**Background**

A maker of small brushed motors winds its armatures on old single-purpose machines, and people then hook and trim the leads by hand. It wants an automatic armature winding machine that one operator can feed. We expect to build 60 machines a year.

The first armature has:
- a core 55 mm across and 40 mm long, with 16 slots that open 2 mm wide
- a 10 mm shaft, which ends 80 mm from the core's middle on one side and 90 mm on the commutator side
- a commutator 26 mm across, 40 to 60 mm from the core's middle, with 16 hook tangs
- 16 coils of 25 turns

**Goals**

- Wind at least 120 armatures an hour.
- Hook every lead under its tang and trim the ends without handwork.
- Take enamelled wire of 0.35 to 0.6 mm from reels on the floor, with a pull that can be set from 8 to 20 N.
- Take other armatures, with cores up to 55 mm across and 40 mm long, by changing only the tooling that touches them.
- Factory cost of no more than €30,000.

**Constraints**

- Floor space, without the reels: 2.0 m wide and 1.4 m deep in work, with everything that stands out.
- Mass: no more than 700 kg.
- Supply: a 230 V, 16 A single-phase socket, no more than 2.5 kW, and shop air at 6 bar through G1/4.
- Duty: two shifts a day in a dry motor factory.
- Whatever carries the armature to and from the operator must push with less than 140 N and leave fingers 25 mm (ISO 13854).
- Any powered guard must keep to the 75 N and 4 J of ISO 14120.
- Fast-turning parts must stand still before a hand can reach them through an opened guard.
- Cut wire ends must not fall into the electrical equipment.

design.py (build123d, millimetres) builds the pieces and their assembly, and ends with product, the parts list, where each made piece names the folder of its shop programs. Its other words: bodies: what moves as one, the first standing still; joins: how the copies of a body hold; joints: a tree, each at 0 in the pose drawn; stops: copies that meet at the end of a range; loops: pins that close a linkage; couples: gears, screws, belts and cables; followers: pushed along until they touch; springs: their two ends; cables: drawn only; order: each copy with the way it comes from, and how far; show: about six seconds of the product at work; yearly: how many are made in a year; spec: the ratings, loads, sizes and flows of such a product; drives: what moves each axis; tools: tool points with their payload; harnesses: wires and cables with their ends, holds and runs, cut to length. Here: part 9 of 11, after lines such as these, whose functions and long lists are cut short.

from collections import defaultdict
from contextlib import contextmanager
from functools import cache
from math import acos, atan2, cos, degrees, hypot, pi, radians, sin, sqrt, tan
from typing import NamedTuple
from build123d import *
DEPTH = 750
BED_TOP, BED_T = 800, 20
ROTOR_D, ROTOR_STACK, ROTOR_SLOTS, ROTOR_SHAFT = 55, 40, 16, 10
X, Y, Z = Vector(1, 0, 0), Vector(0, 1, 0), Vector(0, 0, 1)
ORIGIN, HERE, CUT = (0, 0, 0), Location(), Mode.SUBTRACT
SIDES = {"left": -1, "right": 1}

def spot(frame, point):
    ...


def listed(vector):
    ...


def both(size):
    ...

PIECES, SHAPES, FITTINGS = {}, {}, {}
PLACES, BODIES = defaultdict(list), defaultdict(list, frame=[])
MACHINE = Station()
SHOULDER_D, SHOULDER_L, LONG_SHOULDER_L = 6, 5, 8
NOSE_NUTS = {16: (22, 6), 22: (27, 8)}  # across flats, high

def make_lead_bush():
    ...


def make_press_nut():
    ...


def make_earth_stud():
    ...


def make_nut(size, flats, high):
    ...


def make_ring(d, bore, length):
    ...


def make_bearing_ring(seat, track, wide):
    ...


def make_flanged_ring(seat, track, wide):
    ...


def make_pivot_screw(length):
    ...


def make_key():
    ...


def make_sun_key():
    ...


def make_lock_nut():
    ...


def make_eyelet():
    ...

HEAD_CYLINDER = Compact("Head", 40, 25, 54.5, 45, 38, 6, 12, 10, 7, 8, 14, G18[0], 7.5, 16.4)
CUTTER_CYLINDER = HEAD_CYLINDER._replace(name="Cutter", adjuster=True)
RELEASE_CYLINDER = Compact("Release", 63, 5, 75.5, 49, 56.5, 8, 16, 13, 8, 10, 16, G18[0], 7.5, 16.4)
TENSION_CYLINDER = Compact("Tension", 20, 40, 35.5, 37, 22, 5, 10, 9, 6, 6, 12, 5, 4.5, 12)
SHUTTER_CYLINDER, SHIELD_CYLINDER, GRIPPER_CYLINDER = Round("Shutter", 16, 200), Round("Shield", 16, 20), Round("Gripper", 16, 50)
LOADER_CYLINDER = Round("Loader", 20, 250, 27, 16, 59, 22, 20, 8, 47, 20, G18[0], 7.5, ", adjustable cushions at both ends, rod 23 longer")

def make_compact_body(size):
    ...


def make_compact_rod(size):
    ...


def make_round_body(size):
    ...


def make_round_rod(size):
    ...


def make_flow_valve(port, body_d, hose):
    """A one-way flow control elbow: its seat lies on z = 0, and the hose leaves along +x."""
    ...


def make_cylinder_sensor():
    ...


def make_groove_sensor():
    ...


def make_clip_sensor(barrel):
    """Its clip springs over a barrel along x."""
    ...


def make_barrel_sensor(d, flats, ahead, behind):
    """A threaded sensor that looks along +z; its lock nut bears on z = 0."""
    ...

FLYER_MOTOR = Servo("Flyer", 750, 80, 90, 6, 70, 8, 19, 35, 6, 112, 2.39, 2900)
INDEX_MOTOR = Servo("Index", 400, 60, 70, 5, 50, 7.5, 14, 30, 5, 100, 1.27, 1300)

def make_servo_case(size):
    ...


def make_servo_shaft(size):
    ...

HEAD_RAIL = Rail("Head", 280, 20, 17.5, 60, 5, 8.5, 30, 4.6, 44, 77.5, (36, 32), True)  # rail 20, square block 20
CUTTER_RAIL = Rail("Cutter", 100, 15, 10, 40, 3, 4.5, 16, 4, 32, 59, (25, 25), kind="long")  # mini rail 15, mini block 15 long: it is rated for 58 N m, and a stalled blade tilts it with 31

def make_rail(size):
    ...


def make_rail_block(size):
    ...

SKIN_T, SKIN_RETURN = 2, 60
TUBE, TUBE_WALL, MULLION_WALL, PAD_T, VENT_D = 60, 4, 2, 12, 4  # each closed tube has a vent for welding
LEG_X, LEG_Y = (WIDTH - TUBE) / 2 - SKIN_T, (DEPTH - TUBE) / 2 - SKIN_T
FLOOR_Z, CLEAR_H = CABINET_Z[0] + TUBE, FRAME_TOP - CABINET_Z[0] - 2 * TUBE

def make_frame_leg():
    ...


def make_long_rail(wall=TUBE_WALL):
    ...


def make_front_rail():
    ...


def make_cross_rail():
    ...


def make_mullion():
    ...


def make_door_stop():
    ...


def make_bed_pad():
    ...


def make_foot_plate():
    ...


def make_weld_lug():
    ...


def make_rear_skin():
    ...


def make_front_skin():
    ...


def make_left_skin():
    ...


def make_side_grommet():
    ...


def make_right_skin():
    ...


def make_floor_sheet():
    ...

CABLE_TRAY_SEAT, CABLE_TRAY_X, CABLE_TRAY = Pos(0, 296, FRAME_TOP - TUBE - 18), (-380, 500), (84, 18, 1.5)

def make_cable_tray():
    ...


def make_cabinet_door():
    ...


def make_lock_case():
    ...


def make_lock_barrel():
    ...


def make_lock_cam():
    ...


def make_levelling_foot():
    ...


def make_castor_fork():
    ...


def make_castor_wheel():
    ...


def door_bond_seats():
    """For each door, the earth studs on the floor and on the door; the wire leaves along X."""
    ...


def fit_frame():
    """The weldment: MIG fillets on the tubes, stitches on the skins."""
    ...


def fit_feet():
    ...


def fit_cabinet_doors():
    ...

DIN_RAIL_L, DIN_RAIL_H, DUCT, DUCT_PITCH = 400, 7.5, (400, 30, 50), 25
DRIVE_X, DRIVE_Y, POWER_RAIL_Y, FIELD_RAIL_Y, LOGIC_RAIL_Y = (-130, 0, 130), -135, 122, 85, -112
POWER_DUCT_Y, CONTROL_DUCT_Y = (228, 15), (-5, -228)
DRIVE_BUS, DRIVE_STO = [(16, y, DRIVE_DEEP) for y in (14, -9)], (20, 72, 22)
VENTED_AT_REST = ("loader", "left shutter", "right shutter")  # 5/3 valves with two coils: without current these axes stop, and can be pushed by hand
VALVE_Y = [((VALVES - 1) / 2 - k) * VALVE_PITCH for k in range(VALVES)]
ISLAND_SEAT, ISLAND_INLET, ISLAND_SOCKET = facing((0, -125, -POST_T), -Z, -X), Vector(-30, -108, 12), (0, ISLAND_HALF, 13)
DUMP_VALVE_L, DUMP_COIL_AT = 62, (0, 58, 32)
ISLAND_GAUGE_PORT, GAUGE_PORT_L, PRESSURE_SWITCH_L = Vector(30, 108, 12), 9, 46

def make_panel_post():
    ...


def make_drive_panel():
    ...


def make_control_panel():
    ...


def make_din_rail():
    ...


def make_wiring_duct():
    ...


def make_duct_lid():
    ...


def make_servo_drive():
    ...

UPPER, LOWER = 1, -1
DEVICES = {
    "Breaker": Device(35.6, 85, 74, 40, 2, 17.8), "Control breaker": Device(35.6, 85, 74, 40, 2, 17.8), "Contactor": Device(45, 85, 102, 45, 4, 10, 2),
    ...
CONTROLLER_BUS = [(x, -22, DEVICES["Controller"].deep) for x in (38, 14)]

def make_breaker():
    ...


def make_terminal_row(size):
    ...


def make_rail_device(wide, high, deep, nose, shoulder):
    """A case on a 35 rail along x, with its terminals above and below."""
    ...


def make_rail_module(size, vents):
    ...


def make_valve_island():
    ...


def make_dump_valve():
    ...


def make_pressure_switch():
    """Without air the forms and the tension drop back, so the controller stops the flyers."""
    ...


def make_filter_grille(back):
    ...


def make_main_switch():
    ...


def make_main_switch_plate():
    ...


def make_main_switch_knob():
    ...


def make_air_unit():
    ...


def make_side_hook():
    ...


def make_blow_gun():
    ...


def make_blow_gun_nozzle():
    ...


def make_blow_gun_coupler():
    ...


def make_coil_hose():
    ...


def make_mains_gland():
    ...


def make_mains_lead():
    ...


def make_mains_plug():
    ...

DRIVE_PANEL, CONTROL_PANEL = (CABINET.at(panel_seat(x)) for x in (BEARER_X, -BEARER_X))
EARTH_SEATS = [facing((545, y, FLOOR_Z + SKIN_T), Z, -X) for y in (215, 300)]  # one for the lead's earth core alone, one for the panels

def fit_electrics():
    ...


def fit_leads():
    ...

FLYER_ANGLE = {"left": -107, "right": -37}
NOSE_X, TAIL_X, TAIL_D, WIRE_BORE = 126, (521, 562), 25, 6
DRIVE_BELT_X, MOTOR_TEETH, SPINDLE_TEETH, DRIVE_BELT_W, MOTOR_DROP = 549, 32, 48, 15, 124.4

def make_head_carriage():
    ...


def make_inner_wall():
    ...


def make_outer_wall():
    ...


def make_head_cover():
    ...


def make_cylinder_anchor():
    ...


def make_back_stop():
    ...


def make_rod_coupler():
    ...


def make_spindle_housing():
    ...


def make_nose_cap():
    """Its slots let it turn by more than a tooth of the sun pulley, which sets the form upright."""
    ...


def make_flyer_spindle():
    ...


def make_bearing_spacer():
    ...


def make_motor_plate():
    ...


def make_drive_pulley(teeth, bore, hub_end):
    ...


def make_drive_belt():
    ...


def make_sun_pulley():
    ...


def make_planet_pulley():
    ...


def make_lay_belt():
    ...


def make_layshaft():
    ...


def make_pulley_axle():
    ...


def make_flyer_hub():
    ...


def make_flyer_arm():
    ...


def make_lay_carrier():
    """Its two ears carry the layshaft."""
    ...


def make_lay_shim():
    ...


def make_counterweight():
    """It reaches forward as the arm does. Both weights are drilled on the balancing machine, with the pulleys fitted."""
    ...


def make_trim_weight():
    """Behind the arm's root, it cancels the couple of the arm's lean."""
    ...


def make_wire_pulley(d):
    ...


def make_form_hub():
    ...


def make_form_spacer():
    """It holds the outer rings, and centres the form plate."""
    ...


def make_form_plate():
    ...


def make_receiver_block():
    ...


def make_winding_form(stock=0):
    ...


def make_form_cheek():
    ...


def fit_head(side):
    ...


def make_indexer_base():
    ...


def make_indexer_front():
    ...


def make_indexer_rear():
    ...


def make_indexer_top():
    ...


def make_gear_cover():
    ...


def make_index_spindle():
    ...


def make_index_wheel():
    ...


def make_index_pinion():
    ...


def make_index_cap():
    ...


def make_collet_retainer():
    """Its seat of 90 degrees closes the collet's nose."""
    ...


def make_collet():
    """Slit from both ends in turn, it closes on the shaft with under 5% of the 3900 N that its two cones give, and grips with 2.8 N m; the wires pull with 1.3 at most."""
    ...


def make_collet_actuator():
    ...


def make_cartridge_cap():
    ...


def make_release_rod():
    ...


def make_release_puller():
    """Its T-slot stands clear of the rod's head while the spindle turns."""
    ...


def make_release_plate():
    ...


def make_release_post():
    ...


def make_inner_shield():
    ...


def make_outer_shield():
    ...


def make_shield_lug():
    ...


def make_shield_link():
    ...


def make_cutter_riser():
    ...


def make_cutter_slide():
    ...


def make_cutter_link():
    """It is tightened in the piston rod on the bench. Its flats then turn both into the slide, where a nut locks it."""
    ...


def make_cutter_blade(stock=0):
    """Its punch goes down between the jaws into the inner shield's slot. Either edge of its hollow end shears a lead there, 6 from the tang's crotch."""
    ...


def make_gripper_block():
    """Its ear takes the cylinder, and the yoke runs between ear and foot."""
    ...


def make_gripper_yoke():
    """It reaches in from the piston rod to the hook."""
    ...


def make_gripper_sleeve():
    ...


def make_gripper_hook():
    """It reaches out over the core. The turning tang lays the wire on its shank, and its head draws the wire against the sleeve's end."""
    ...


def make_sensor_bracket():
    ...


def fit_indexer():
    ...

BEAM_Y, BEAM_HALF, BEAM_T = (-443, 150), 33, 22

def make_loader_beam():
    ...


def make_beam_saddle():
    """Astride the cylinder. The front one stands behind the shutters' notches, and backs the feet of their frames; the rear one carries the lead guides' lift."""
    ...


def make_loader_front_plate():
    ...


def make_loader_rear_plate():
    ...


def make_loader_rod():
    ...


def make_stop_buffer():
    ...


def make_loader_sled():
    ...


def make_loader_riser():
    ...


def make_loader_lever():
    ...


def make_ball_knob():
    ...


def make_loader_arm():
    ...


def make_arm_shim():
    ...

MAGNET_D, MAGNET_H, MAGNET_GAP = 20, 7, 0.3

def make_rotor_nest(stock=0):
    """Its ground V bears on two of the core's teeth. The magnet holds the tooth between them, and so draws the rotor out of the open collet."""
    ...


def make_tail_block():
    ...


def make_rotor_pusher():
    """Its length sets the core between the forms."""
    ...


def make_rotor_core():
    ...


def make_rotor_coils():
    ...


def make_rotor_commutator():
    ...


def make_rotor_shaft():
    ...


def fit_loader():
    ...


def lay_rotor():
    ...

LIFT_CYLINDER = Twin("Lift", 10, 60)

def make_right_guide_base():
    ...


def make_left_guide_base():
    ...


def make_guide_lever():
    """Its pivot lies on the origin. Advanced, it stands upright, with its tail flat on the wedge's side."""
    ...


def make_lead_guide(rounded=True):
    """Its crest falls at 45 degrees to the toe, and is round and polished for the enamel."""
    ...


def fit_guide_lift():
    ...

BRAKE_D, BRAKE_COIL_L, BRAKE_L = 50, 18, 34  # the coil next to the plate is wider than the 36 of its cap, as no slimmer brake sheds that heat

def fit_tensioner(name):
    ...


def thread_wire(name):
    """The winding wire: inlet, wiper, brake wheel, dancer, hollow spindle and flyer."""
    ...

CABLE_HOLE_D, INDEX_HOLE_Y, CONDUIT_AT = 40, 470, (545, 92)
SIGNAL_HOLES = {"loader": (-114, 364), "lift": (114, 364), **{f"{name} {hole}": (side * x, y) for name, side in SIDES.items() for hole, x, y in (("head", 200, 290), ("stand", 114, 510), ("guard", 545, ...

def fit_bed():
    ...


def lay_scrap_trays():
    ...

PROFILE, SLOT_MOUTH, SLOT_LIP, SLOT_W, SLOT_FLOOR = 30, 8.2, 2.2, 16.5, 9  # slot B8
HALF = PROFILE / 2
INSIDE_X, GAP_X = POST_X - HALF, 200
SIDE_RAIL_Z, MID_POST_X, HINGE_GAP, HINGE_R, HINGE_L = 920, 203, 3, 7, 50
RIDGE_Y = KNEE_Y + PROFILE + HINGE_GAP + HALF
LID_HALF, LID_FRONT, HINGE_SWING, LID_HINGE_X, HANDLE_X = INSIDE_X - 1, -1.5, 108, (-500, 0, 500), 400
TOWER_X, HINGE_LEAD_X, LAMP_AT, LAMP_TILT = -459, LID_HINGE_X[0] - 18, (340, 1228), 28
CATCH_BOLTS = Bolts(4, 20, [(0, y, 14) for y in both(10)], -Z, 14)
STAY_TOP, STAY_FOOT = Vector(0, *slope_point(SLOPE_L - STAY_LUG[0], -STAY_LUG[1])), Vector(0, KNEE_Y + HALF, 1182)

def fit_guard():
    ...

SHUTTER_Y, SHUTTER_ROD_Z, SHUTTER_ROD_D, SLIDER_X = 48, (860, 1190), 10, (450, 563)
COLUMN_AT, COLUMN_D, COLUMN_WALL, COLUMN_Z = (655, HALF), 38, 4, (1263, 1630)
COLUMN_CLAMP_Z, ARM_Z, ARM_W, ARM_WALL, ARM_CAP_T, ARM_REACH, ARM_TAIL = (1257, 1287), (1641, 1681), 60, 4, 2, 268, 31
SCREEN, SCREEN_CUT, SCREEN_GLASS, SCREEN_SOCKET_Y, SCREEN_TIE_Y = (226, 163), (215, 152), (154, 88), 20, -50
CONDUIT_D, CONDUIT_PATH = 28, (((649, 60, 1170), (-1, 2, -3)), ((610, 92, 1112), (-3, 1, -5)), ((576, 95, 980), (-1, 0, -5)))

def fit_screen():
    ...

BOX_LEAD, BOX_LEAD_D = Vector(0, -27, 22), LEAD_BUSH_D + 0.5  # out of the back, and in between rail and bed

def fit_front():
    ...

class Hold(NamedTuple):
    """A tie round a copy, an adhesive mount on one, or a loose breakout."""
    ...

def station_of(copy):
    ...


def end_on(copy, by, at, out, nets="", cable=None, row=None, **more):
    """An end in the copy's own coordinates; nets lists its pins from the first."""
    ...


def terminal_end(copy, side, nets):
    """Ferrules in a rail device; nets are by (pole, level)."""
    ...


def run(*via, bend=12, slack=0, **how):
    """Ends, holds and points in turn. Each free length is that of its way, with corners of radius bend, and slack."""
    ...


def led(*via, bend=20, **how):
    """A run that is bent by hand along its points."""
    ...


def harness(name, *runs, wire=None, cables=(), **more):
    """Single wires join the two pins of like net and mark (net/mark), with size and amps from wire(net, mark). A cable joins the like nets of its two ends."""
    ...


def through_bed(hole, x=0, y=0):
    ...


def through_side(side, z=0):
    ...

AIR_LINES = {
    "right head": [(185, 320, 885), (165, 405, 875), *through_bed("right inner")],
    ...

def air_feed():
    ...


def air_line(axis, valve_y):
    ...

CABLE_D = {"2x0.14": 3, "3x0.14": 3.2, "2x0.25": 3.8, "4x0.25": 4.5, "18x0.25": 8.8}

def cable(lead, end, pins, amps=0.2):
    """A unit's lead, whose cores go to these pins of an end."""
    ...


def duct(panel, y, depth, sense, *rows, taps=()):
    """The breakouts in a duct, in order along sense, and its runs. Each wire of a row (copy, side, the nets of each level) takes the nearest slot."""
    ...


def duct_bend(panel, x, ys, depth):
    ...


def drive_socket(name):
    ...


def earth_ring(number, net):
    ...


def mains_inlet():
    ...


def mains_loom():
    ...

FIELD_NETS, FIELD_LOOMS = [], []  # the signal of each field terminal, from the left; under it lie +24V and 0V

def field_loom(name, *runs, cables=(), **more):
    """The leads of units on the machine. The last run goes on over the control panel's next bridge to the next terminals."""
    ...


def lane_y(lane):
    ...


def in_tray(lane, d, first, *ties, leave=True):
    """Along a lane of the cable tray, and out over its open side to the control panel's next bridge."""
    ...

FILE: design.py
def reed(copy, net):
    """A two-wire switch on a cylinder."""
    name = copy.rsplit("-", 1)[0]
    at, out = ((0, 0, 3), Z) if name == "Groove sensor" else ((-8, 0, SHAPES[name][1][0] / 2 + 4), -X)
    return end_on(copy, "lead", at, out, f"+24V {net}", "2x0.14")


def barrel_sensor(copy, net):
    return end_on(copy, "lead", Z * -SHAPES[copy.rsplit("-", 1)[0]][1][-1], -Z, f"+24V {net} 0V", "3x0.14")


def safety_contacts(copy, at, out, chain, link, by="lead", **more):
    """One link of a chain that runs in two channels: STOP through the button, GUARD through the lid and the three gates, FRONT through both shutters."""
    return end_on(copy, by, at, out, " ".join(f"{chain}_{channel}{k}" for channel in "AB" for k in (link - 1, link)), "4x0.25", **more)


def lamp(copy, side, net):
    return end_on(copy, "lead", (-19 * side, 20, 24), X * -side, f"{net} 0V", "2x0.25")


def wire_tensioner(name, fork, *way):
    side, number, fork = SIDES[name], 1 + (name == "right"), Hold(fork, Z)
    brake = end_on(f"Wire brake-{number}", "lead", Z * -BRAKE_L, -Z, f"{name.upper()}_BRAKE 0V", "2x0.25")
    field_loom(f"{name.capitalize()} tensioner", led(brake, fork), led(barrel_sensor(f"Dancer sensor-{number}", f"{name.upper()}_WIRE"), fork),
               led(fork, (side * 690, 445, 740), *through_side(side, 5), Hold((side * 570, 450, 703.6), X, mount=f"Cross rail-{6 + number}"), *way, bend=25, cover="spiral"))


def under_guard(name, apart, d):
    """Through the bed, to a mount on the side rail of the frame."""
    side, (above, below) = SIDES[name], through_bed(f"{name} guard", 0, apart)
    x, y = side * (LEG_X - (TUBE + d) / 2), below[1]
    return above, (*below[:2], BED_TOP - BED_T - 5), Hold((x, y, 722), Z, mount=f"Cross rail-{7 + (side > 0)}"), (x, y, 685)


def wire_shutter(name, *way):
    side, number = SIDES[name], 1 + (name == "right")
    pane = [Hold((side * 604.4, 150, z), Z, mount=f"{name.capitalize()} side pane-1") for z in (1180, 990)]
    barrel, rail = Hold((side * 520, SHUTTER_Y, 1245.3), X, f"Shutter cylinder-{number}"), Hold((side * 601, 330, 936.6), Y, mount=f"Side rail-{number}")
    field_loom(f"{name.capitalize()} shutter",
               led(reed(f"Clip sensor 16-{4 + number}", f"{name.upper()}_SHUTTER"), barrel, (side * 560, 50, 1250), (side * 600, 80, 1250), (side * 604, 150, 1235), *pane,
                   (side * 602, 150, 937), rail, (side * 601, 400, 938), (side * 586, 425, 938), (side * 578, 452, 870), *under_guard(name, -7, 3.2), *way))


def wire_roof():
    """Through the ridge rail, and down the left side post, behind the gas spring's foot."""
    tower = end_on("Tower base-1", "lead", ORIGIN, -Z, "RED GREEN BUZZER 0V", "4x0.25")
    hinge = safety_contacts("Safety hinge fixed leaf-1", (HINGE_LEAD_X - LID_HINGE_X[0], HALF + HINGE_GAP / 2, -1.5), -Z, "GUARD", 1)
    for name, lead, apart in (("Light tower", tower, 0), ("Lid switch", hinge, 5)):
        post = [Hold((2.4 - INSIDE_X, 466 + apart, z), Z, mount="Side post-1") for z in (1380, STAY_FOOT.Z + 55, STAY_FOOT.Z - 55, 960)]
        post.insert(2, (2.4 - INSIDE_X, 474 + apart, STAY_FOOT.Z))
        field_loom(name, led(lead, (lead.at.X, RIDGE_Y, 1476 + apart), (-588, 480 + apart, 1472 + apart), (-592, 466 + apart, 1420), *post, (-590, 466 + apart, 885),
                             *under_guard("left", apart, 4.8), (-400, 395 + apart, 725)))


def wire_buttons():
    """Each box's lead is threaded through its bush and then wired in the box. It is joined under the bed by that of the shutter switch on its side. The start button's second contact resets the safety relay."""
    terminals = {"row": X, "pitch": 1.5, "fitted_in_place": True}
    start = end_on("Start box-1", "screw", BOX_LEAD, -Z, "+24V START AUTOMATIC RESET", "4x0.25", **terminals)
    stop = safety_contacts("Stop box-1", BOX_LEAD, -Z, "STOP", 1, "screw", **terminals)
    left, right = (safety_contacts(f"Shutter switch-{k}", Z * -12, -Z, "FRONT", k) for k in (1, 2))
    under_bed, meet = Hold((start.at.X, 110, BED_TOP - BED_T - 2.4), Y, mount="Bed plate-1"), Hold((368, 200, 750), Y)
    field_loom("Start station", led(start, start.at + Y * 92, under_bed, meet), led(right, (352, 120, 738), meet),
               led(meet, (368, 262, 725), *in_tray(0, 9, 335, 250, 50, -250), bend=25, cover="ties"))
    meet = Hold((-320, 220, 730), Y, mount="Cross rail-5")
    field_loom("Stop station", led(stop, stop.at + Y * 107, (-330, 140, 735), meet), led(left, (-338, 120, 738), (-324, 170, 742), meet), led(meet, (-325, 335, 712), bend=25, cover="ties"))


def head_switches(name, meet):
    side, fork = SIDES[name], Hold((*SIGNAL_HOLES[f"{name} head"], BED_TOP + 12), Z)
    leads = [reed(f"Groove sensor-{k + 2 * (side > 0)}", f"{name.upper()}_HEAD_{end}") for k, end in enumerate(("OUT", "IN"), 1)]
    return *[led(lead, (side * x, 288, 845), fork) for lead, x in zip(leads, (203, 197))], led(fork, through_bed(f"{name} head")[1], meet)


def along_beam(lead):
    """Round the nose of the loader's beam, back under it, and along its side over the bed."""
    x, r = lead.at.X, CABLE_D[lead.cable] / 2
    mounts = [(x, y, BED_TOP - r) for y in (-370, -160)] + [(-BEAM_HALF - r, y, BED_TOP + BEAM_T / 2) for y in (-40, 130)]
    front, rear, *side = (Hold(at, Y, mount="Loader beam-1") for at in mounts)
    return lead, (x, BEAM_Y[0] - 26, BED_TOP - 8), front, rear, (-BEAM_HALF - 7, -100, BED_TOP - 5), *side


def wire_left_sensors():
    loader, cover, meet = Hold((-70, 350, 850), X), Hold((-68, 510, 900), Z, mount="Gear cover-1"), Hold((-205, 282, 716), -X - Z)
    field_loom("Left sensors", *head_switches("left", meet),
               led(*along_beam(barrel_sensor("Loader sensor-1", "LOADER_OUT")), (-40, 158, 822), (-48, 335, 846), loader, bend=12),
               led(reed("Clip sensor 20-1", "LOADER_IN"), (0, 305, 865), (0, 342, 865), loader, bend=6),
               led(barrel_sensor("Slot sensor-1", "SLOT"), (-30, 365, 858), loader),
               led(loader, (-108, 360, 848), *through_bed("loader"), meet, cover="spiral"),
               led(reed("Clip sensor 16-3", "LEFT_GRIPPER"), (-76, 595, 1090), (-69, 510, 950), cover, (-70, 510, 865), *through_bed("left stand"),
                   Hold((-130, 400, BED_TOP - BED_T - 1.6), Y, mount="Bed plate-1"), (-170, 320, 745), meet),
               led(meet, *in_tray(1, 10.6, -225, -250), bend=25, cover="spiral"))


def wire_shield_sensors():
    fork = Hold((-12, INDEX_HOLE_Y, 900), Z)
    field_loom("Shield sensors", led(reed("Clip sensor 16-1", "SHIELD_OUT"), fork), led(reed("Clip sensor 16-2", "SHIELD_IN"), (20, 470, 950), fork),
               led(fork, *through_bed("indexer", -12), *in_tray(2, 5.2, -20, -50, -150), cover="ties"), after="Clip sensor 16-2")


def wire_right_sensors():
    cutter, cover = Hold((105, 345, 1300), Y - Z), Hold((69.3, 535, 1050), Z, mount="Gear cover-2")
    stand, meet = Hold((72, 512, 930), Z), Hold((125, 304, 722), X + Z)
    lift = Hold((22, 290, 900), X + Y)
    field_loom("Right sensors", *head_switches("right", meet),
               *[led(reed(f"Groove sensor-{k}", f"WEDGE_{end}"), lift) for k, end in ((6, "UP"), (7, "DOWN"))], led(lift, (100, 345, 848), *through_bed("lift", -6), meet, cover="ties"),
               *[led(end_on(f"Cylinder sensor-{k}", "M8 3", Z * 30, Z, f"+24V 0V CUTTER_{end}", "3x0.14"), cutter) for k, end in enumerate(("UP", "DOWN"), 1)],
               led(cutter, (80, 420, 1240), (71, 535, 1215), cover, (71, 535, 1000), stand, cover="ties"),
               led(reed("Clip sensor 16-4", "RIGHT_GRIPPER"), (82, 595, 1090), (80, 550, 990), stand),
               led(reed("Groove sensor-5", "COLLET_OPEN"), (72, 580, 1020), stand),
               led(stand, (74, 510, 880), *through_bed("right stand"), (150, 330, 745), meet, bend=25, cover="spiral"),
               led(meet, *in_tray(4, 12, 95, 50, -150), bend=25, cover="spiral"))


def gate_contacts(number):
    return safety_contacts(f"Gate catch-{number}", (-12, 0, CATCH_BOLTS.grip / 2), -X, "GUARD", 1 + number)


def down_mullion(name):
    x, y = SIDES[name] * MID_POST_X, DEPTH - PROFILE
    return *[Hold((x, y - 4.6, z), Z, f"Rear mullion-{1 + (x > 0)}") for z in (1070, 900)], (x, y - 8, 865), *through_bed(f"{name} gate")


def wire_left_gate():
    tie, *way = down_mullion("left")
    field_loom("Left gate", led(lamp("Work lamp-1", -1, "LEFT_LAMP"), (-MID_POST_X, 706, 1262), (-178, 700, 1200), (-178, 700, 1120), tie),
               led(gate_contacts(1), (-168, 713, 1115), tie),
               led(tie, *way, Hold((-252.4, 520, 735), Y, mount="Cross rail-5"), (-236, 365, 725), cover="ties"))


def wire_right_gates():
    tie, *way = down_mullion("right")
    field_loom("Right gates", led(lamp("Work lamp-2", 1, "RIGHT_LAMP"), (MID_POST_X, 706, 1262), (MID_POST_X, 697, 1215), (MID_POST_X, 697, 1120), tie),
               led(gate_contacts(2), (238, 713, 1115), tie),
               led(gate_contacts(3), (170, 698, 1165), (180, 698, 1120), tie),
               led(tie, *way, Hold((251.4, 500, 735), Y, mount="Cross rail-6"), (240, 350, 730), *in_tray(6, 9, 205, 150, -50), bend=25, cover="ties"))


def wire_screen():
    neck, post, level = COLUMN_AT[0] - ARM_REACH, COLUMN_AT[0], sum(ARM_Z) / 2
    case, meet = Hold(station_of("Touch screen-1").point((0, SCREEN_TIE_Y, 41)), Z, "Touch screen-1"), Hold((70, 308, 697), X)
    supply = end_on("Touch screen-1", "pluggable 5.08 2", (-55, SCREEN_SOCKET_Y, 25), Y, "+24V 0V", "2x0.25", row=X, fitted_in_place=True)
    bus = end_on("Touch screen-1", "RJ45", (60, SCREEN_SOCKET_Y, 25), Y, row=X, fitted_in_place=True), end_on("Controller-1", "RJ45", CONTROLLER_BUS[1], Z, row=X)
    arm = [(neck, 1560), (neck, level - 30), (neck + 12, level - 4), *[(x, level) for x in range(neck + 54, post - 50, 80)], (post - 12, level - 4)]
    column = [(x, HALF, z) for x, z in arm + [(post, level - z) for z in range(30, 450, 100)]]
    conduit = [at for at, _ in CONDUIT_PATH] + [(*CONDUIT_AT, BED_TOP + z) for z in (35, -20, -65)]
    field_loom("Screen", *[run(socket, (neck, HALF + 6, 1395), case, bend=32) for socket in (supply, bus[0])],
               run(case, *column, *conduit, *in_tray(5, 9, 535, 450, 150, leave=False), meet, bend=35),
               run(meet, (20, 315, 697), (0, 360, 690), (0, 340, 560), (-90, 240, 400), (-240, 215, 320), bus[1], bend=35),
               led(meet, *in_tray(5, 3.8, 0, -150)), cables=[bus_cable(*bus)], after="Clamping lever-2")


def wire_machine():
    """In the order of the field terminals."""
    wire_tensioner("left", (-745, 385, 870), (-540, 448, 705), (-460, 385, 718))
    wire_shutter("left", (-420, 388, 720))
    wire_roof()
    wire_buttons()
    wire_left_sensors()
    wire_shield_sensors()
    wire_left_gate()
    wire_shutter("right", *in_tray(3, 3, 520, 450, 150, -150))
    wire_right_sensors()
    wire_screen()
    wire_right_gates()
    wire_tensioner("right", (668, 385, 870), (530, 445, 703), *in_tray(7, 8.6, 525, 450, 150, -50))


def bus_cable(start, end):
    return {"kind": "green Cat6", "d": 5.2, "from": start, "to": end}


def drive_bus():
    """From the controller through the three drives."""
    sockets = [end_on("Controller-1", "RJ45", CONTROLLER_BUS[0], Z, row=X), *[end_on(f"Servo drive-{k}", "RJ45", at, Z, row=X) for k in (1, 2, 3) for at in DRIVE_BUS]]
    return [harness(f"Drive bus {k}", run(start, ((start.at.X + end.at.X) / 2, 112, end.at.Z - 10), end, bend=40), cables=[bus_cable(start, end)], after="Gland nut-1")
            for k, (start, end) in enumerate(zip(sockets[::2], sockets[1::2]), 1)]


OUTPUTS, BRAKES, TENSIONS = "RED GREEN BUZZER LEFT_LAMP RIGHT_LAMP", "LEFT_BRAKE RIGHT_BRAKE", "LEFT_TENSION RIGHT_TENSION"
CHAINS = {"STOP": 1, "GUARD": 4, "FRONT": 2}  # links


def control_wire(net, mark):
    size, amps = (1.5, 5) if mark == "supply" else (0.75, 2) if mark not in ("", "air", "dump", "1", "2", "3") or net in ("VALVES", "GUARDED") else (0.34, 0.2)
    return f"{size} mm2 {'white' if net == '0V' else 'blue'}", amps


def control_loom():
    panel, depth, taps = CONTROL_PANEL, 30, [DUCT_PITCH * round((x + DRIVE_STO[0]) / DUCT_PITCH) for x in DRIVE_X]
    inputs = [net for net in FIELD_NETS if net not in ("-", "RESET", *OUTPUTS.split(), *BRAKES.split()) and net.split("_")[0] not in CHAINS] + ["READY", "AIR"]
    chains = [f"{chain}_{channel}{k}" for chain, links in CHAINS.items() for channel in "AB" for k in (0, links)]
    # The strip's two bridged levels, by pole: the supply feeds them, and all else draws from them.
    rails = ({1: "0V/supply", 2: "0V/fuses", 6: "0V/brakes", 7: "0V/relay", 13: "0V/controller", 14: "0V/inputs", 18: "0V/outputs", 50: "0V/module", 51: "0V/dump", 52: "0V/1"},
             {0: "+24V/field", 6: "+24V/brakes", 7: "+24V/relay", 50: "+24V/module", 51: "+24V/air"})
    feed, feed_runs = duct(DRIVE_PANEL, POWER_DUCT_Y[1], 22, -1, ("Power supply-1", LOWER, "+24V/supply 0V/supply +24V/feedback 0V/coil"),
                           ("Contactor-1", LOWER, "", "COIL 0V/coil +24V/feedback FEEDBACK"), taps=taps)
    upper, upper_runs = duct(panel, CONTROL_DUCT_Y[0], depth, -1,
                             ("Field terminals-1", LOWER, *[" ".join(level.get(pole, "-") for pole in range(len(FIELD_NETS))) for level in rails], " ".join(FIELD_NETS)),
                             ("Circuit protector-1", UPPER, "+24V/supply 0V/fuses +24V/field +24V/controller +24V/outputs +24V/valves"),
                             ("Brake driver-1", UPPER, "+24V/brakes 0V/brakes " + BRAKES),
                             ("Safety relay-1", UPPER, "+24V/relay 0V/relay +24V/valves RESET " + " ".join(chains[:4]), " ".join(chains[4:])),
                             ("Controller-1", UPPER, "+24V/controller 0V/controller - 0V/inputs " + " ".join(inputs[:14])), ("Io module-1", UPPER, "+24V/module 0V/module " + " ".join(inputs[14:])))
    lower, lower_runs = duct(panel, CONTROL_DUCT_Y[1], depth, 1, ("Brake driver-1", LOWER, TENSIONS), ("Safety relay-1", LOWER, "COIL STO_A/1 STO_B/1 DUMP VALVES GUARDED READY FEEDBACK"),
                             ("Controller-1", LOWER, f"+24V/outputs 0V/outputs {OUTPUTS} - - - - - - {TENSIONS}"), ("Io module-1", LOWER, "VALVES GUARDED"))
    mouth, pressure = Hold(panel.point((205, CONTROL_DUCT_Y[0], depth)), X), end_on("Pressure switch-1", "lead", Z * PRESSURE_SWITCH_L, Z, "+24V/air AIR")
    dump, island = end_on("Dump valve-1", "lead", DUMP_COIL_AT, Y, "DUMP 0V/dump"), Hold((50, 402, 420), X)
    torque_off = [run(end_on(f"Servo drive-{k}", "pluggable 3.81 6", DRIVE_STO, Y, " ".join(f"{net}/{n}" for n in range(k, min(k + 1, len(taps)) + 1) for net in ("STO_A", "STO_B", "0V")), row=X),
                      DRIVE_PANEL.point((x, POWER_DUCT_Y[1] - DUCT[1] / 2 - 8, 22)), Hold(DRIVE_PANEL.point((x, POWER_DUCT_Y[1], 22)), X), bend=6, dressed=True) for k, x in enumerate(taps, 1)]
    return harness("Control", *feed_runs, *upper_runs, *lower_runs, *torque_off,
                   led(feed[-1], DRIVE_PANEL.point((-230, POWER_DUCT_Y[1], 22)), panel.point((240, CONTROL_DUCT_Y[0], depth)), mouth, upper[0], cover="spiral"),
                   led(pressure, island, cover="sleeve"), led(island, (-25, 375, 428), mouth, cover="sleeve"),
                   led(dump, (330, 490, 172), *[Hold((x, 480, FLOOR_Z + SKIN_T + 2.2), X, mount="Floor sheet-1") for x in (280, 180)], (130, 450, 190), (110, 405, 400), island, cover="sleeve"),
                   led(upper[-1], *duct_bend(panel, -225, CONTROL_DUCT_Y, depth), lower[0], cover="spiral"), wire=control_wire, after="Gland nut-1")


def valve_cable():
    """The module's first nine outputs draw on VALVES, and serve the loading; the others draw on GUARDED, which is dead while a shutter is open."""
    loading = [*VENTED_AT_REST, "release", "left tension rod", "right tension rod"]
    axes = loading + [axis for axis in AIR_LINES if axis not in loading]
    nets = ["0V", *[f"{axis} {coil}".upper().replace(" ", "_") for axis in axes for coil in (("extend", "retract") if axis in VENTED_AT_REST else ("valve",))]]
    plug = end_on("Valve island-1", "D-sub 25", ISLAND_SOCKET, Y, " ".join(nets), "18x0.25", row=X)
    end = terminal_end("Io module-1", LOWER, {(pole, 0): net for pole, net in enumerate(nets, 2)})
    return harness("Valves", run(plug, (20, 400, 515), (0, 345, 420), (0, 328, 235), (-160, 325, 230), end, bend=33), cables=[cable(plug, end, end.nets, 0.1)], after="Gland nut-1")


def door_bonds():
    """The studs follow those of EARTH_SEATS: first the four on the floor, then the four on the doors."""
    return [harness(f"{name.capitalize()} bond", run(earth_ring(k, "PE"), spot(floor, (70, 0, 14)), spot(door, (150, 0, 20)), earth_ring(k + 4, "PE"), bend=20),
                    wire=lambda *_: ("2.5 mm2 flex green-yellow", 0)) for k, (name, (floor, door)) in enumerate(door_bond_seats().items(), len(EARTH_SEATS) + 1)]


MOTOR_CABLES = {
    "power": ("4x0.75 screened flex cable", 6.9, "pluggable 5.08 4", [("U", "red", 4.7), ("V", "white", 4.7), ("W", "black", 4.7), ("PE", "green-yellow", 0)]),
    "encoder": ("4x0.25 screened flex cable", 5.5, "D-sub 9", [("+5V", "red", 0.2), ("0V", "black", 0.2), ("D+", "blue", 0.02), ("D-", "violet", 0.02)]),
}
# Each motor, in the order of the drives: its copy and size, the step after which it is wired, and the way down.
MOTOR_LINES = {
    "left flyer": ("Flyer motor-1", FLYER_MOTOR, "@left headstock", [(-442, 254, 760), (-410, 258, 680), (-340, 266, 672)]),
    "index": ("Index motor-1", INDEX_MOTOR, "@indexer", [(0, 622, 830), (0, 622, 770), (-30, 560, 712), (25, 370, 645), (200, 170, 560)]),
    "right flyer": ("Flyer motor-2", FLYER_MOTOR, "@right headstock", [(442, 166, 760), (440, 140, 560)]),
}


def motor_cable(drive, axis, name):
    copy, size, step, points = MOTOR_LINES[axis]
    kind, d, plug, cores = MOTOR_CABLES[name]
    box, apart = dict(zip(MOTOR_CABLES, zip(size.lead_boxes, both(7))))[name]
    motor = end_on(copy, "lead", box, Y)
    motor = motor._replace(at=motor.at + motor.out.project_to_plane(Plane.XY) * 6 - Z * 0.15 * size.square, out=-Z)
    socket = end_on(f"Servo drive-{drive}", plug, drive_socket(name), Z, row=Y)
    way = [Vector(at) + (Z + (-X if motor.at.X > 1 else X)) * apart for at in points]
    if axis == "left flyer":  # under the tray, apart from the signals in it
        way += [Hold(listed(spot(CABLE_TRAY_SEAT, (x, lane_y(int(apart > 0)), -d / 2))), X, "Cable tray-1") for x in (-250, -150, -50)] + [(60, 235 + apart, 650), (110 + apart, 140, 500)]
    return harness(f"{axis.capitalize()} {name}", run(motor, *way, socket.at + Vector(0, -85, 90), socket.at + Vector(0, -80, 20), socket, bend=0), after=step,
                   cables=[{"kind": kind, "d": d, "from": motor, "to": socket, "cores": [[net, str(pin), str(pin), *rest] for pin, (net, *rest) in enumerate(cores, 1)]}])


# ---------------------------------------------------------------- The machine, in its order of assembly
fit_frame()
fit_feet()
fit_electrics()
fit_cabinet_doors()
fit_bed()
for side_name in SIDES:
    fit_head(side_name)
fit_indexer()
fit_loader()
fit_guide_lift()
for side_name in SIDES:
    fit_tensioner(side_name)
    thread_wire(side_name)
fit_guard()
fit_screen()
fit_front()
fit_leads()
lay_scrap_trays()
lay_rotor()
wire_machine()
HARNESSES = [air_feed(), *map(air_line, AIR_LINES, VALVE_Y), mains_inlet(), mains_loom(), *door_bonds(), control_loom(), valve_cable(), *drive_bus(), *FIELD_LOOMS,
             *[motor_cable(drive, axis, name) for drive, axis in enumerate(MOTOR_LINES, 1) for name in MOTOR_CABLES]]

SLOT_ANGLE = 360 / ROTOR_SLOTS


def mate(copy, standard, at, way):
    """A standard face, by a point and its axis in the copy's own coordinates."""
    return [copy, standard, station_of(copy).point(at), station_of(copy).way(way)]


def on_both_sides(**moves):
    return {f"{side} {joint.replace('_', ' ')}": value for side in SIDES for joint, value in moves.items()}


def flyers(turns, *angles):
    """After whole turns the left and the right tip stand at these angles, counted upward from the commutator's side."""
    return {f"{name} flyer": 360 * turns + side * (angle - 90) - FLYER_ANGLE[name] for (name, side), angle in zip(SIDES.items(), angles)}


def indexed(slots_on):
    """On a whole number two tangs lie at the notches; half a slot further, four slots lie at the forms' lips."""
    return {"index": slots_on * SLOT_ANGLE, "rotor.turn": slots_on * SLOT_ANGLE}


def quickly(*moves):
    return [{"move": move, "seconds": 0.15} for move in moves]


def hooked(slots_on, swing):
    """The shield draws back, and the guides stand in the notches while the flyers swing past."""
    return quickly(indexed(slots_on) | {"shield": SHIELD_CYLINDER.stroke}, {"guide lift": LIFT_CYLINDER.stroke}, swing, {"guide lift": 0})


def tang_on_top(name, slots_on):
    """A quarter turn on from the notch of this side."""
    return indexed(slots_on - SIDES[name] * ROTOR_SLOTS / 4)


CUTTER_STROKE = {"cutter": CUTTER_CYLINDER.stroke}, {"cutter": 0}

if __name__ == "__main__":
    assembly = Compound(children=[
        *[place * make_lead_bush() for place in PLACES["Lead bush"]],  # Lead bush
        *[place * make_press_nut() for place in PLACES["Press nut"]],  # Press nut
        *[place * make_earth_stud() for place in PLACES["Earth stud"]],  # Earth stud
        *[place * make_pivot_screw(SHOULDER_L) for place in PLACES["Pivot screw"]],  # Pivot screw
        *[place * make_pivot_screw(LONG_SHOULDER_L) for place in PLACES["Long pivot screw"]],  # Long pivot screw
        *[place * make_key() for place in PLACES["Key"]],  # Key
        *[place * make_sun_key() for place in PLACES["Sun key"]],  # Sun key
        *[place * make_lock_nut() for place in PLACES["Lock nut"]],  # Lock nut
        *[place * make_eyelet() for place in PLACES["Eyelet"]],  # Eyelet
        *[place * make_nut(6, 10, 3.2) for place in PLACES["Thin nut M6"]],  # Thin nut M6
        *[place * make_nut(8, 13, 4) for place in PLACES["Thin nut M8"]],  # Thin nut M8
        *[place * make_nut(16, 24, 14.8) for place in PLACES["Nut M16"]],  # Nut M16
        *[place * make_nut(16, *NOSE_NUTS[16]) for place in PLACES["Nose nut M16"]],  # Nose nut M16
        *[place * make_nut(22, *NOSE_NUTS[22]) for place in PLACES["Nose nut M22"]],  # Nose nut M22
        *[place * make_ring(4, 0, 12) for place in PLACES["Dowel 4x12"]],  # Dowel 4x12
        *[place * make_ring(6, 0, 20) for place in PLACES["Dowel 6x20"]],  # Dowel 6x20
        *[place * make_bearing_ring(8, 12.5, 7) for place in PLACES["Bearing 608 inner"]],  # Bearing 608 inner
        *[place * make_flanged_ring(22, 12.6, 7) for place in PLACES["Bearing 608 outer"]],  # Bearing 608 outer
        *[place * make_bearing_ring(17, 22.8, 10) for place in PLACES["Bearing 6003 inner"]],  # Bearing 6003 inner
        *[place * make_bearing_ring(35, 22.9, 10) for place in PLACES["Bearing 6003 outer"]],  # Bearing 6003 outer
        *[place * make_bearing_ring(30, 38, 13) for place in PLACES["Bearing 6006 inner"]],  # Bearing 6006 inner
        *[place * make_bearing_ring(55, 38.1, 13) for place in PLACES["Bearing 6006 outer"]],  # Bearing 6006 outer
        *[place * make_bearing_ring(30, 40.2, 16) for place in PLACES["Bearing 6206 inner"]],  # Bearing 6206 inner
        *[place * make_bearing_ring(62, 40.3, 16) for place in PLACES["Bearing 6206 outer"]],  # Bearing 6206 outer
        *[place * make_bearing_ring(30, 40.2, 16) for place in PLACES["Bearing 7206 inner"]],  # Bearing 7206 inner
        *[place * make_bearing_ring(62, 40.3, 16) for place in PLACES["Bearing 7206 outer"]],  # Bearing 7206 outer
        *[place * make_compact_body(HEAD_CYLINDER) for place in PLACES["Head cylinder"]],  # Head cylinder
        *[place * make_compact_rod(HEAD_CYLINDER) for place in PLACES["Head piston rod"]],  # Head piston rod
        *[place * make_compact_body(CUTTER_CYLINDER) for place in PLACES["Cutter cylinder"]],  # Cutter cylinder
        *[place * make_compact_rod(CUTTER_CYLINDER) for place in PLACES["Cutter piston rod"]],  # Cutter piston rod
        *[place * make_compact_body(RELEASE_CYLINDER) for place in PLACES["Release cylinder"]],  # Release cylinder
        *[place * make_compact_rod(RELEASE_CYLINDER) for place in PLACES["Release piston rod"]],  # Release piston rod
        *[place * make_compact_body(TENSION_CYLINDER) for place in PLACES["Tension cylinder"]],  # Tension cylinder
        *[place * make_compact_rod(TENSION_CYLINDER) for place in PLACES["Tension piston rod"]],  # Tension piston rod
        *[place * make_round_body(SHUTTER_CYLINDER) for place in PLACES["Shutter cylinder"]],  # Shutter cylinder
        *[place * make_round_rod(SHUTTER_CYLINDER) for place in PLACES["Shutter piston rod"]],  # Shutter piston rod
        *[place * make_round_body(SHIELD_CYLINDER) for place in PLACES["Shield cylinder"]],  # Shield cylinder
        *[place * make_round_rod(SHIELD_CYLINDER) for place in PLACES["Shield piston rod"]],  # Shield piston rod
        *[place * make_round_body(GRIPPER_CYLINDER) for place in PLACES["Gripper cylinder"]],  # Gripper cylinder
        *[place * make_round_rod(GRIPPER_CYLINDER) for place in PLACES["Gripper piston rod"]],  # Gripper piston rod
        *[place * make_round_body(LOADER_CYLINDER) for place in PLACES["Loader cylinder"]],  # Loader cylinder
        *[place * make_round_rod(LOADER_CYLINDER) for place in PLACES["Loader piston rod"]],  # Loader piston rod
        *[place * make_flow_valve(5, 9, 4) for place in PLACES["Flow valve M5"]],  # Flow valve M5
        *[place * make_flow_valve(9.73, 14, 6) for place in PLACES["Flow valve G18"]],  # Flow valve G18
        *[place * make_cylinder_sensor() for place in PLACES["Cylinder sensor"]],  # Cylinder sensor
        *[place * make_groove_sensor() for place in PLACES["Groove sensor"]],  # Groove sensor
        *[place * make_clip_sensor(17.3) for place in PLACES["Clip sensor 16"]],  # Clip sensor 16
        *[place * make_clip_sensor(21.3) for place in PLACES["Clip sensor 20"]],  # Clip sensor 20
        *[place * make_barrel_sensor(8, 13, 5.8, 24) for place in PLACES["Dancer sensor"]],  # Dancer sensor
        *[place * make_barrel_sensor(8, 13, 15, 20) for place in PLACES["Loader sensor"]],  # Loader sensor
        *[place * make_barrel_sensor(12, 17, 25, 25) for place in PLACES["Slot sensor"]],  # Slot sensor
        *[place * make_servo_case(FLYER_MOTOR) for place in PLACES["Flyer motor"]],  # Flyer motor
        *[place * make_servo_shaft(FLYER_MOTOR) for place in PLACES["Flyer motor shaft"]],  # Flyer motor shaft
        *[place * make_servo_case(INDEX_MOTOR) for place in PLACES["Index motor"]],  # Index motor
        *[place * make_servo_shaft(INDEX_MOTOR) for place in PLACES["Index motor shaft"]],  # Index motor shaft
        *[place * make_rail(HEAD_RAIL) for place in PLACES["Head rail"]],  # Head rail
        *[place * make_rail_block(HEAD_RAIL) for place in PLACES["Head rail block"]],  # Head rail block
        *[place * make_rail(CUTTER_RAIL) for place in PLACES["Cutter rail"]],  # Cutter rail
        *[place * make_rail_block(CUTTER_RAIL) for place in PLACES["Cutter rail block"]],  # Cutter rail block
        *[place * make_frame_leg() for place in PLACES["Frame leg"]],  # Frame leg
        *[place * make_long_rail() for place in PLACES["Long rail"]],  # Long rail
        *[place * make_front_rail() for place in PLACES["Front rail"]],  # Front rail
        *[place * make_cross_rail() for place in PLACES["Cross rail"]],  # Cross rail
        *[place * make_mullion() for place in PLACES["Mullion"]],  # Mullion
        *[place * make_door_stop() for place in PLACES["Door stop"]],  # Door stop
        *[place * make_bed_pad() for place in PLACES["Bed pad"]],  # Bed pad
        *[place * make_foot_plate() for place in PLACES["Foot plate"]],  # Foot plate
        *[place * make_weld_lug() for place in PLACES["Weld lug"]],  # Weld lug
        *[place * make_rear_skin() for place in PLACES["Rear skin"]],  # Rear skin
        *[place * make_front_skin() for place in PLACES["Front skin"]],  # Front skin
        *[place * make_left_skin() for place in PLACES["Left skin"]],  # Left skin
        *[place * make_side_grommet() for place in PLACES["Side grommet"]],  # Side grommet
        *[place * make_right_skin() for place in PLACES["Right skin"]],  # Right skin
        *[place * make_floor_sheet() for place in PLACES["Floor sheet"]],  # Floor sheet
        *[place * make_cable_tray() for place in PLACES["Cable tray"]],  # Cable tray
        *[place * make_cabinet_door() for place in PLACES["Cabinet door"]],  # Cabinet door
        *[place * make_ring(12, 6.2, 3) for place in PLACES["Door washer"]],  # Door washer
        *[place * make_lock_case() for place in PLACES["Lock case"]],  # Lock case
        *[place * make_lock_barrel() for place in PLACES["Lock barrel"]],  # Lock barrel
        *[place * make_lock_cam() for place in PLACES["Lock cam"]],  # Lock cam
        *[place * make_levelling_foot() for place in PLACES["Levelling foot"]],  # Levelling foot
        *[place * make_castor_fork() for place in PLACES["Castor fork"]],  # Castor fork
        *[place * make_castor_wheel() for place in PLACES["Castor wheel"]],  # Castor wheel
        *[place * make_panel_post() for place in PLACES["Panel post"]],  # Panel post
        *[place * make_drive_panel() for place in PLACES["Drive panel"]],  # Drive panel
        *[place * make_control_panel() for place in PLACES["Control panel"]],  # Control panel
        *[place * make_din_rail() for place in PLACES["Din rail"]],  # Din rail
        *[place * make_wiring_duct() for place in PLACES["Wiring duct"]],  # Wiring duct
        *[place * make_duct_lid() for place in PLACES["Duct lid"]],  # Duct lid
        *[place * make_servo_drive() for place in PLACES["Servo drive"]],  # Servo drive
        *[place * make_breaker() for place in PLACES["Breaker"]],  # Breaker
        *[place * make_breaker() for place in PLACES["Control breaker"]],  # Control breaker
        *[place * make_terminal_row(DEVICES["Terminal row"]) for place in PLACES["Terminal row"]],  # Terminal row
        *[place * make_terminal_row(DEVICES["Field terminals"]) for place in PLACES["Field terminals"]],  # Field terminals
        *[place * make_rail_device(40, 125, 113, 110, 100) for place in PLACES["Power supply"]],  # Power supply
        *[place * make_rail_module(DEVICES["Contactor"], 0) for place in PLACES["Contactor"]],  # Contactor
        *[place * make_rail_module(DEVICES["Circuit protector"], 4) for place in PLACES["Circuit protector"]],  # Circuit protector
        *[place * make_rail_module(DEVICES["Safety relay"], 2) for place in PLACES["Safety relay"]],  # Safety relay
        *[place * make_rail_module(DEVICES["Controller"], 2) for place in PLACES["Controller"]],  # Controller
        *[place * make_rail_module(DEVICES["Io module"], 2) for place in PLACES["Io module"]],  # Io module
        *[place * make_rail_module(DEVICES["Brake driver"], 2) for place in PLACES["Brake driver"]],  # Brake driver
        *[place * make_valve_island() for place in PLACES["Valve island"]],  # Valve island
        *[place * make_dump_valve() for place in PLACES["Dump valve"]],  # Dump valve
        *[place * make_pressure_switch() for place in PLACES["Pressure switch"]],  # Pressure switch
        *[place * make_filter_grille(75) for place in PLACES["Filter fan"]],  # Filter fan
        *[place * make_filter_grille(20) for place in PLACES["Outlet filter"]],  # Outlet filter
        *[place * make_main_switch() for place in PLACES["Main switch"]],  # Main switch
        *[place * make_main_switch_plate() for place in PLACES["Main switch plate"]],  # Main switch plate
        *[place * make_main_switch_knob() for place in PLACES["Main switch knob"]],  # Main switch knob
        *[place * make_air_unit() for place in PLACES["Air unit"]],  # Air unit
        *[place * make_side_hook() for place in PLACES["Side hook"]],  # Side hook
        *[place * make_blow_gun() for place in PLACES["Blow gun"]],  # Blow gun
        *[place * make_blow_gun_nozzle() for place in PLACES["Blow gun nozzle"]],  # Blow gun nozzle
        *[place * make_blow_gun_coupler() for place in PLACES["Blow gun coupler"]],  # Blow gun coupler
        *[place * make_coil_hose() for place in PLACES["Coil hose"]],  # Coil hose
        *[place * make_mains_gland() for place in PLACES["Mains gland"]],  # Mains gland
        *[place * make_nut(20, 26, 6) for place in PLACES["Gland nut"]],  # Gland nut
        *[place * make_mains_lead() for place in PLACES["Mains lead"]],  # Mains lead
        *[place * make_mains_plug() for place in PLACES["Mains plug"]],  # Mains plug
        *[place * make_head_carriage() for place in PLACES["Head carriage"]],  # Head carriage
        *[place * make_inner_wall() for place in PLACES["Inner wall"]],  # Inner wall
        *[place * make_outer_wall() for place in PLACES["Outer wall"]],  # Outer wall
        *[place * make_head_cover() for place in PLACES["Head cover"]],  # Head cover
        *[place * make_cylinder_anchor() for place in PLACES["Cylinder anchor"]],  # Cylinder anchor
        *[place * make_back_stop() for place in PLACES["Back stop"]],  # Back stop
        *[place * make_rod_coupler() for place in PLACES["Rod coupler"]],  # Rod coupler
        *[place * make_spindle_housing() for place in PLACES["Spindle housing"]],  # Spindle housing
        *[place * make_nose_cap() for place in PLACES["Nose cap"]],  # Nose cap
        *[place * make_flyer_spindle() for place in PLACES["Flyer spindle"]],  # Flyer spindle

        *[place * make_bearing_spacer() for place in PLACES["Bearing spacer"]],  # Bearing spacer
        *[place * make_motor_plate() for place in PLACES["Motor plate"]],  # Motor plate
        *[place * make_drive_pulley(SPINDLE_TEETH, TAIL_D, DRIVE_BELT_X - TAIL_X[0]) for place in PLACES["Spindle pulley"]],  # Spindle pulley
        *[place * make_drive_pulley(MOTOR_TEETH, FLYER_MOTOR.shaft, 17) for place in PLACES["Motor pulley"]],  # Motor pulley
        *[place * make_drive_belt() for place in PLACES["Drive belt"]],  # Drive belt
        *[place * make_sun_pulley() for place in PLACES["Sun pulley"]],  # Sun pulley
        *[place * make_planet_pulley() for place in PLACES["Planet pulley"]],  # Planet pulley
        *[place * make_lay_belt() for place in PLACES["Lay belt"]],  # Lay belt
        *[place * make_layshaft() for place in PLACES["Layshaft"]],  # Layshaft
        *[place * make_pulley_axle() for place in PLACES["Pulley axle"]],  # Pulley axle
        *[place * make_flyer_hub() for place in PLACES["Flyer hub"]],  # Flyer hub
        *[place * make_flyer_arm() for place in PLACES["Flyer arm"]],  # Flyer arm
        *[place * make_lay_carrier() for place in PLACES["Lay carrier"]],  # Lay carrier
        *[place * make_lay_shim() for place in PLACES["Lay shim"]],  # Lay shim
        *[place * make_counterweight() for place in PLACES["Counterweight"]],  # Counterweight
        *[place * make_trim_weight() for place in PLACES["Trim weight"]],  # Trim weight
        *[place * make_wire_pulley(40) for place in PLACES["Exit pulley"]],  # Exit pulley
        *[place * make_wire_pulley(24) for place in PLACES["Tip pulley"]],  # Tip pulley
        *[place * make_form_hub() for place in PLACES["Form hub"]],  # Form hub
        *[place * make_form_spacer() for place in PLACES["Form spacer"]],  # Form spacer
        *[place * make_ring(21, 8.4, 3) for place in PLACES["Nose washer"]],  # Nose washer
        *[place * make_ring(13.5, 8.7, 2) for place in PLACES["Lock washer M8"]],  # Lock washer M8
        *[place * make_form_plate() for place in PLACES["Form plate"]],  # Form plate
        *[place * make_receiver_block() for place in PLACES["Receiver block"]],  # Receiver block
        *[place * make_winding_form() for place in PLACES["Winding form"]],  # Winding form
        *[place * make_form_cheek() for place in PLACES["Form cheek"]],  # Form cheek
        *[place * make_indexer_base() for place in PLACES["Indexer base"]],  # Indexer base
        *[place * make_indexer_front() for place in PLACES["Indexer front"]],  # Indexer front
        *[place * make_indexer_rear() for place in PLACES["Indexer rear"]],  # Indexer rear
        *[place * make_indexer_top() for place in PLACES["Indexer top"]],  # Indexer top
        *[place * make_gear_cover() for place in PLACES["Gear cover"]],  # Gear cover
        *[place * make_index_spindle() for place in PLACES["Index spindle"]],  # Index spindle
        *[place * make_index_wheel() for place in PLACES["Index wheel"]],  # Index wheel
        *[place * make_index_pinion() for place in PLACES["Index pinion"]],  # Index pinion
        *[place * make_index_cap() for place in PLACES["Index cap"]],  # Index cap
        *[place * make_collet_retainer() for place in PLACES["Collet retainer"]],  # Collet retainer
        *[place * make_collet() for place in PLACES["Collet"]],  # Collet
        *[place * make_collet_actuator() for place in PLACES["Collet actuator"]],  # Collet actuator
        *[place * make_ring(20, 10.2, 25) for place in PLACES["Disc spring stack"]],  # Disc spring stack
        *[place * make_cartridge_cap() for place in PLACES["Cartridge cap"]],  # Cartridge cap
        *[place * make_release_rod() for place in PLACES["Release rod"]],  # Release rod
        *[place * make_release_puller() for place in PLACES["Release puller"]],  # Release puller
        *[place * make_release_plate() for place in PLACES["Release plate"]],  # Release plate
        *[place * make_release_post() for place in PLACES["Release post"]],  # Release post
        *[place * make_inner_shield() for place in PLACES["Inner shield"]],  # Inner shield
        *[place * make_outer_shield() for place in PLACES["Outer shield"]],  # Outer shield
        *[place * make_shield_lug() for place in PLACES["Shield lug"]],  # Shield lug
        *[place * make_shield_link() for place in PLACES["Shield link"]],  # Shield link
        *[place * make_cutter_riser() for place in PLACES["Cutter riser"]],  # Cutter riser
        *[place * make_cutter_slide() for place in PLACES["Cutter slide"]],  # Cutter slide
        *[place * make_cutter_link() for place in PLACES["Cutter link"]],  # Cutter link
        *[place * make_cutter_blade() for place in PLACES["Cutter blade"]],  # Cutter blade
        *[place * make_gripper_block() for place in PLACES["Gripper block"]],  # Gripper block
        *[place * make_gripper_yoke() for place in PLACES["Gripper yoke"]],  # Gripper yoke
        *[place * make_gripper_sleeve() for place in PLACES["Gripper sleeve"]],  # Gripper sleeve
        *[place * make_gripper_hook() for place in PLACES["Gripper hook"]],  # Gripper hook
        *[place * make_sensor_bracket() for place in PLACES["Sensor bracket"]],  # Sensor bracket
        *[place * make_loader_beam() for place in PLACES["Loader beam"]],  # Loader beam
        *[place * make_beam_saddle() for place in PLACES["Beam saddle"]],  # Beam saddle
        *[place * make_loader_front_plate() for place in PLACES["Loader front plate"]],  # Loader front plate
        *[place * make_loader_rear_plate() for place in PLACES["Loader rear plate"]],  # Loader rear plate
        *[place * make_loader_rod() for place in PLACES["Loader rod"]],  # Loader rod
        *[place * make_ring(20.04, 16.05, 25) for place in PLACES["Loader bush"]],  # Loader bush
        *[place * make_stop_buffer() for place in PLACES["Stop buffer"]],  # Stop buffer
        *[place * make_loader_sled() for place in PLACES["Loader sled"]],  # Loader sled
        *[place * make_loader_riser() for place in PLACES["Loader riser"]],  # Loader riser
        *[place * make_loader_lever() for place in PLACES["Loader lever"]],  # Loader lever
        *[place * make_ball_knob() for place in PLACES["Ball knob"]],  # Ball knob
        *[place * make_loader_arm() for place in PLACES["Loader arm"]],  # Loader arm
        *[place * make_arm_shim() for place in PLACES["Arm shim"]],  # Arm shim
        *[place * make_ring(MAGNET_D, 0, MAGNET_H) for place in PLACES["Nest magnet"]],  # Nest magnet
        *[place * make_rotor_nest() for place in PLACES["Rotor nest"]],  # Rotor nest
        *[place * make_tail_block() for place in PLACES["Tail block"]],  # Tail block
        *[place * make_rotor_pusher() for place in PLACES["Rotor pusher"]],  # Rotor pusher
        *[place * make_rotor_core() for place in PLACES["Rotor core"]],  # Rotor core
        *[place * make_rotor_coils() for place in PLACES["Rotor coils"]],  # Rotor coils
        *[place * make_rotor_commutator() for place in PLACES["Rotor commutator"]],  # Rotor commutator
        *[place * make_rotor_shaft() for place in PLACES["Rotor shaft"]],  # Rotor shaft
        *[place * make_right_guide_base() for place in PLACES["Right guide base"]],  # Right guide base
        *[place * make_left_guide_base() for place in PLACES["Left guide base"]],  # Left guide base
        *[place * make_guide_lever() for place in PLACES["Guide lever"]],  # Guide lever
        *[place * make_lead_guide() for place in PLACES["Lead guide"]],  # Lead guide
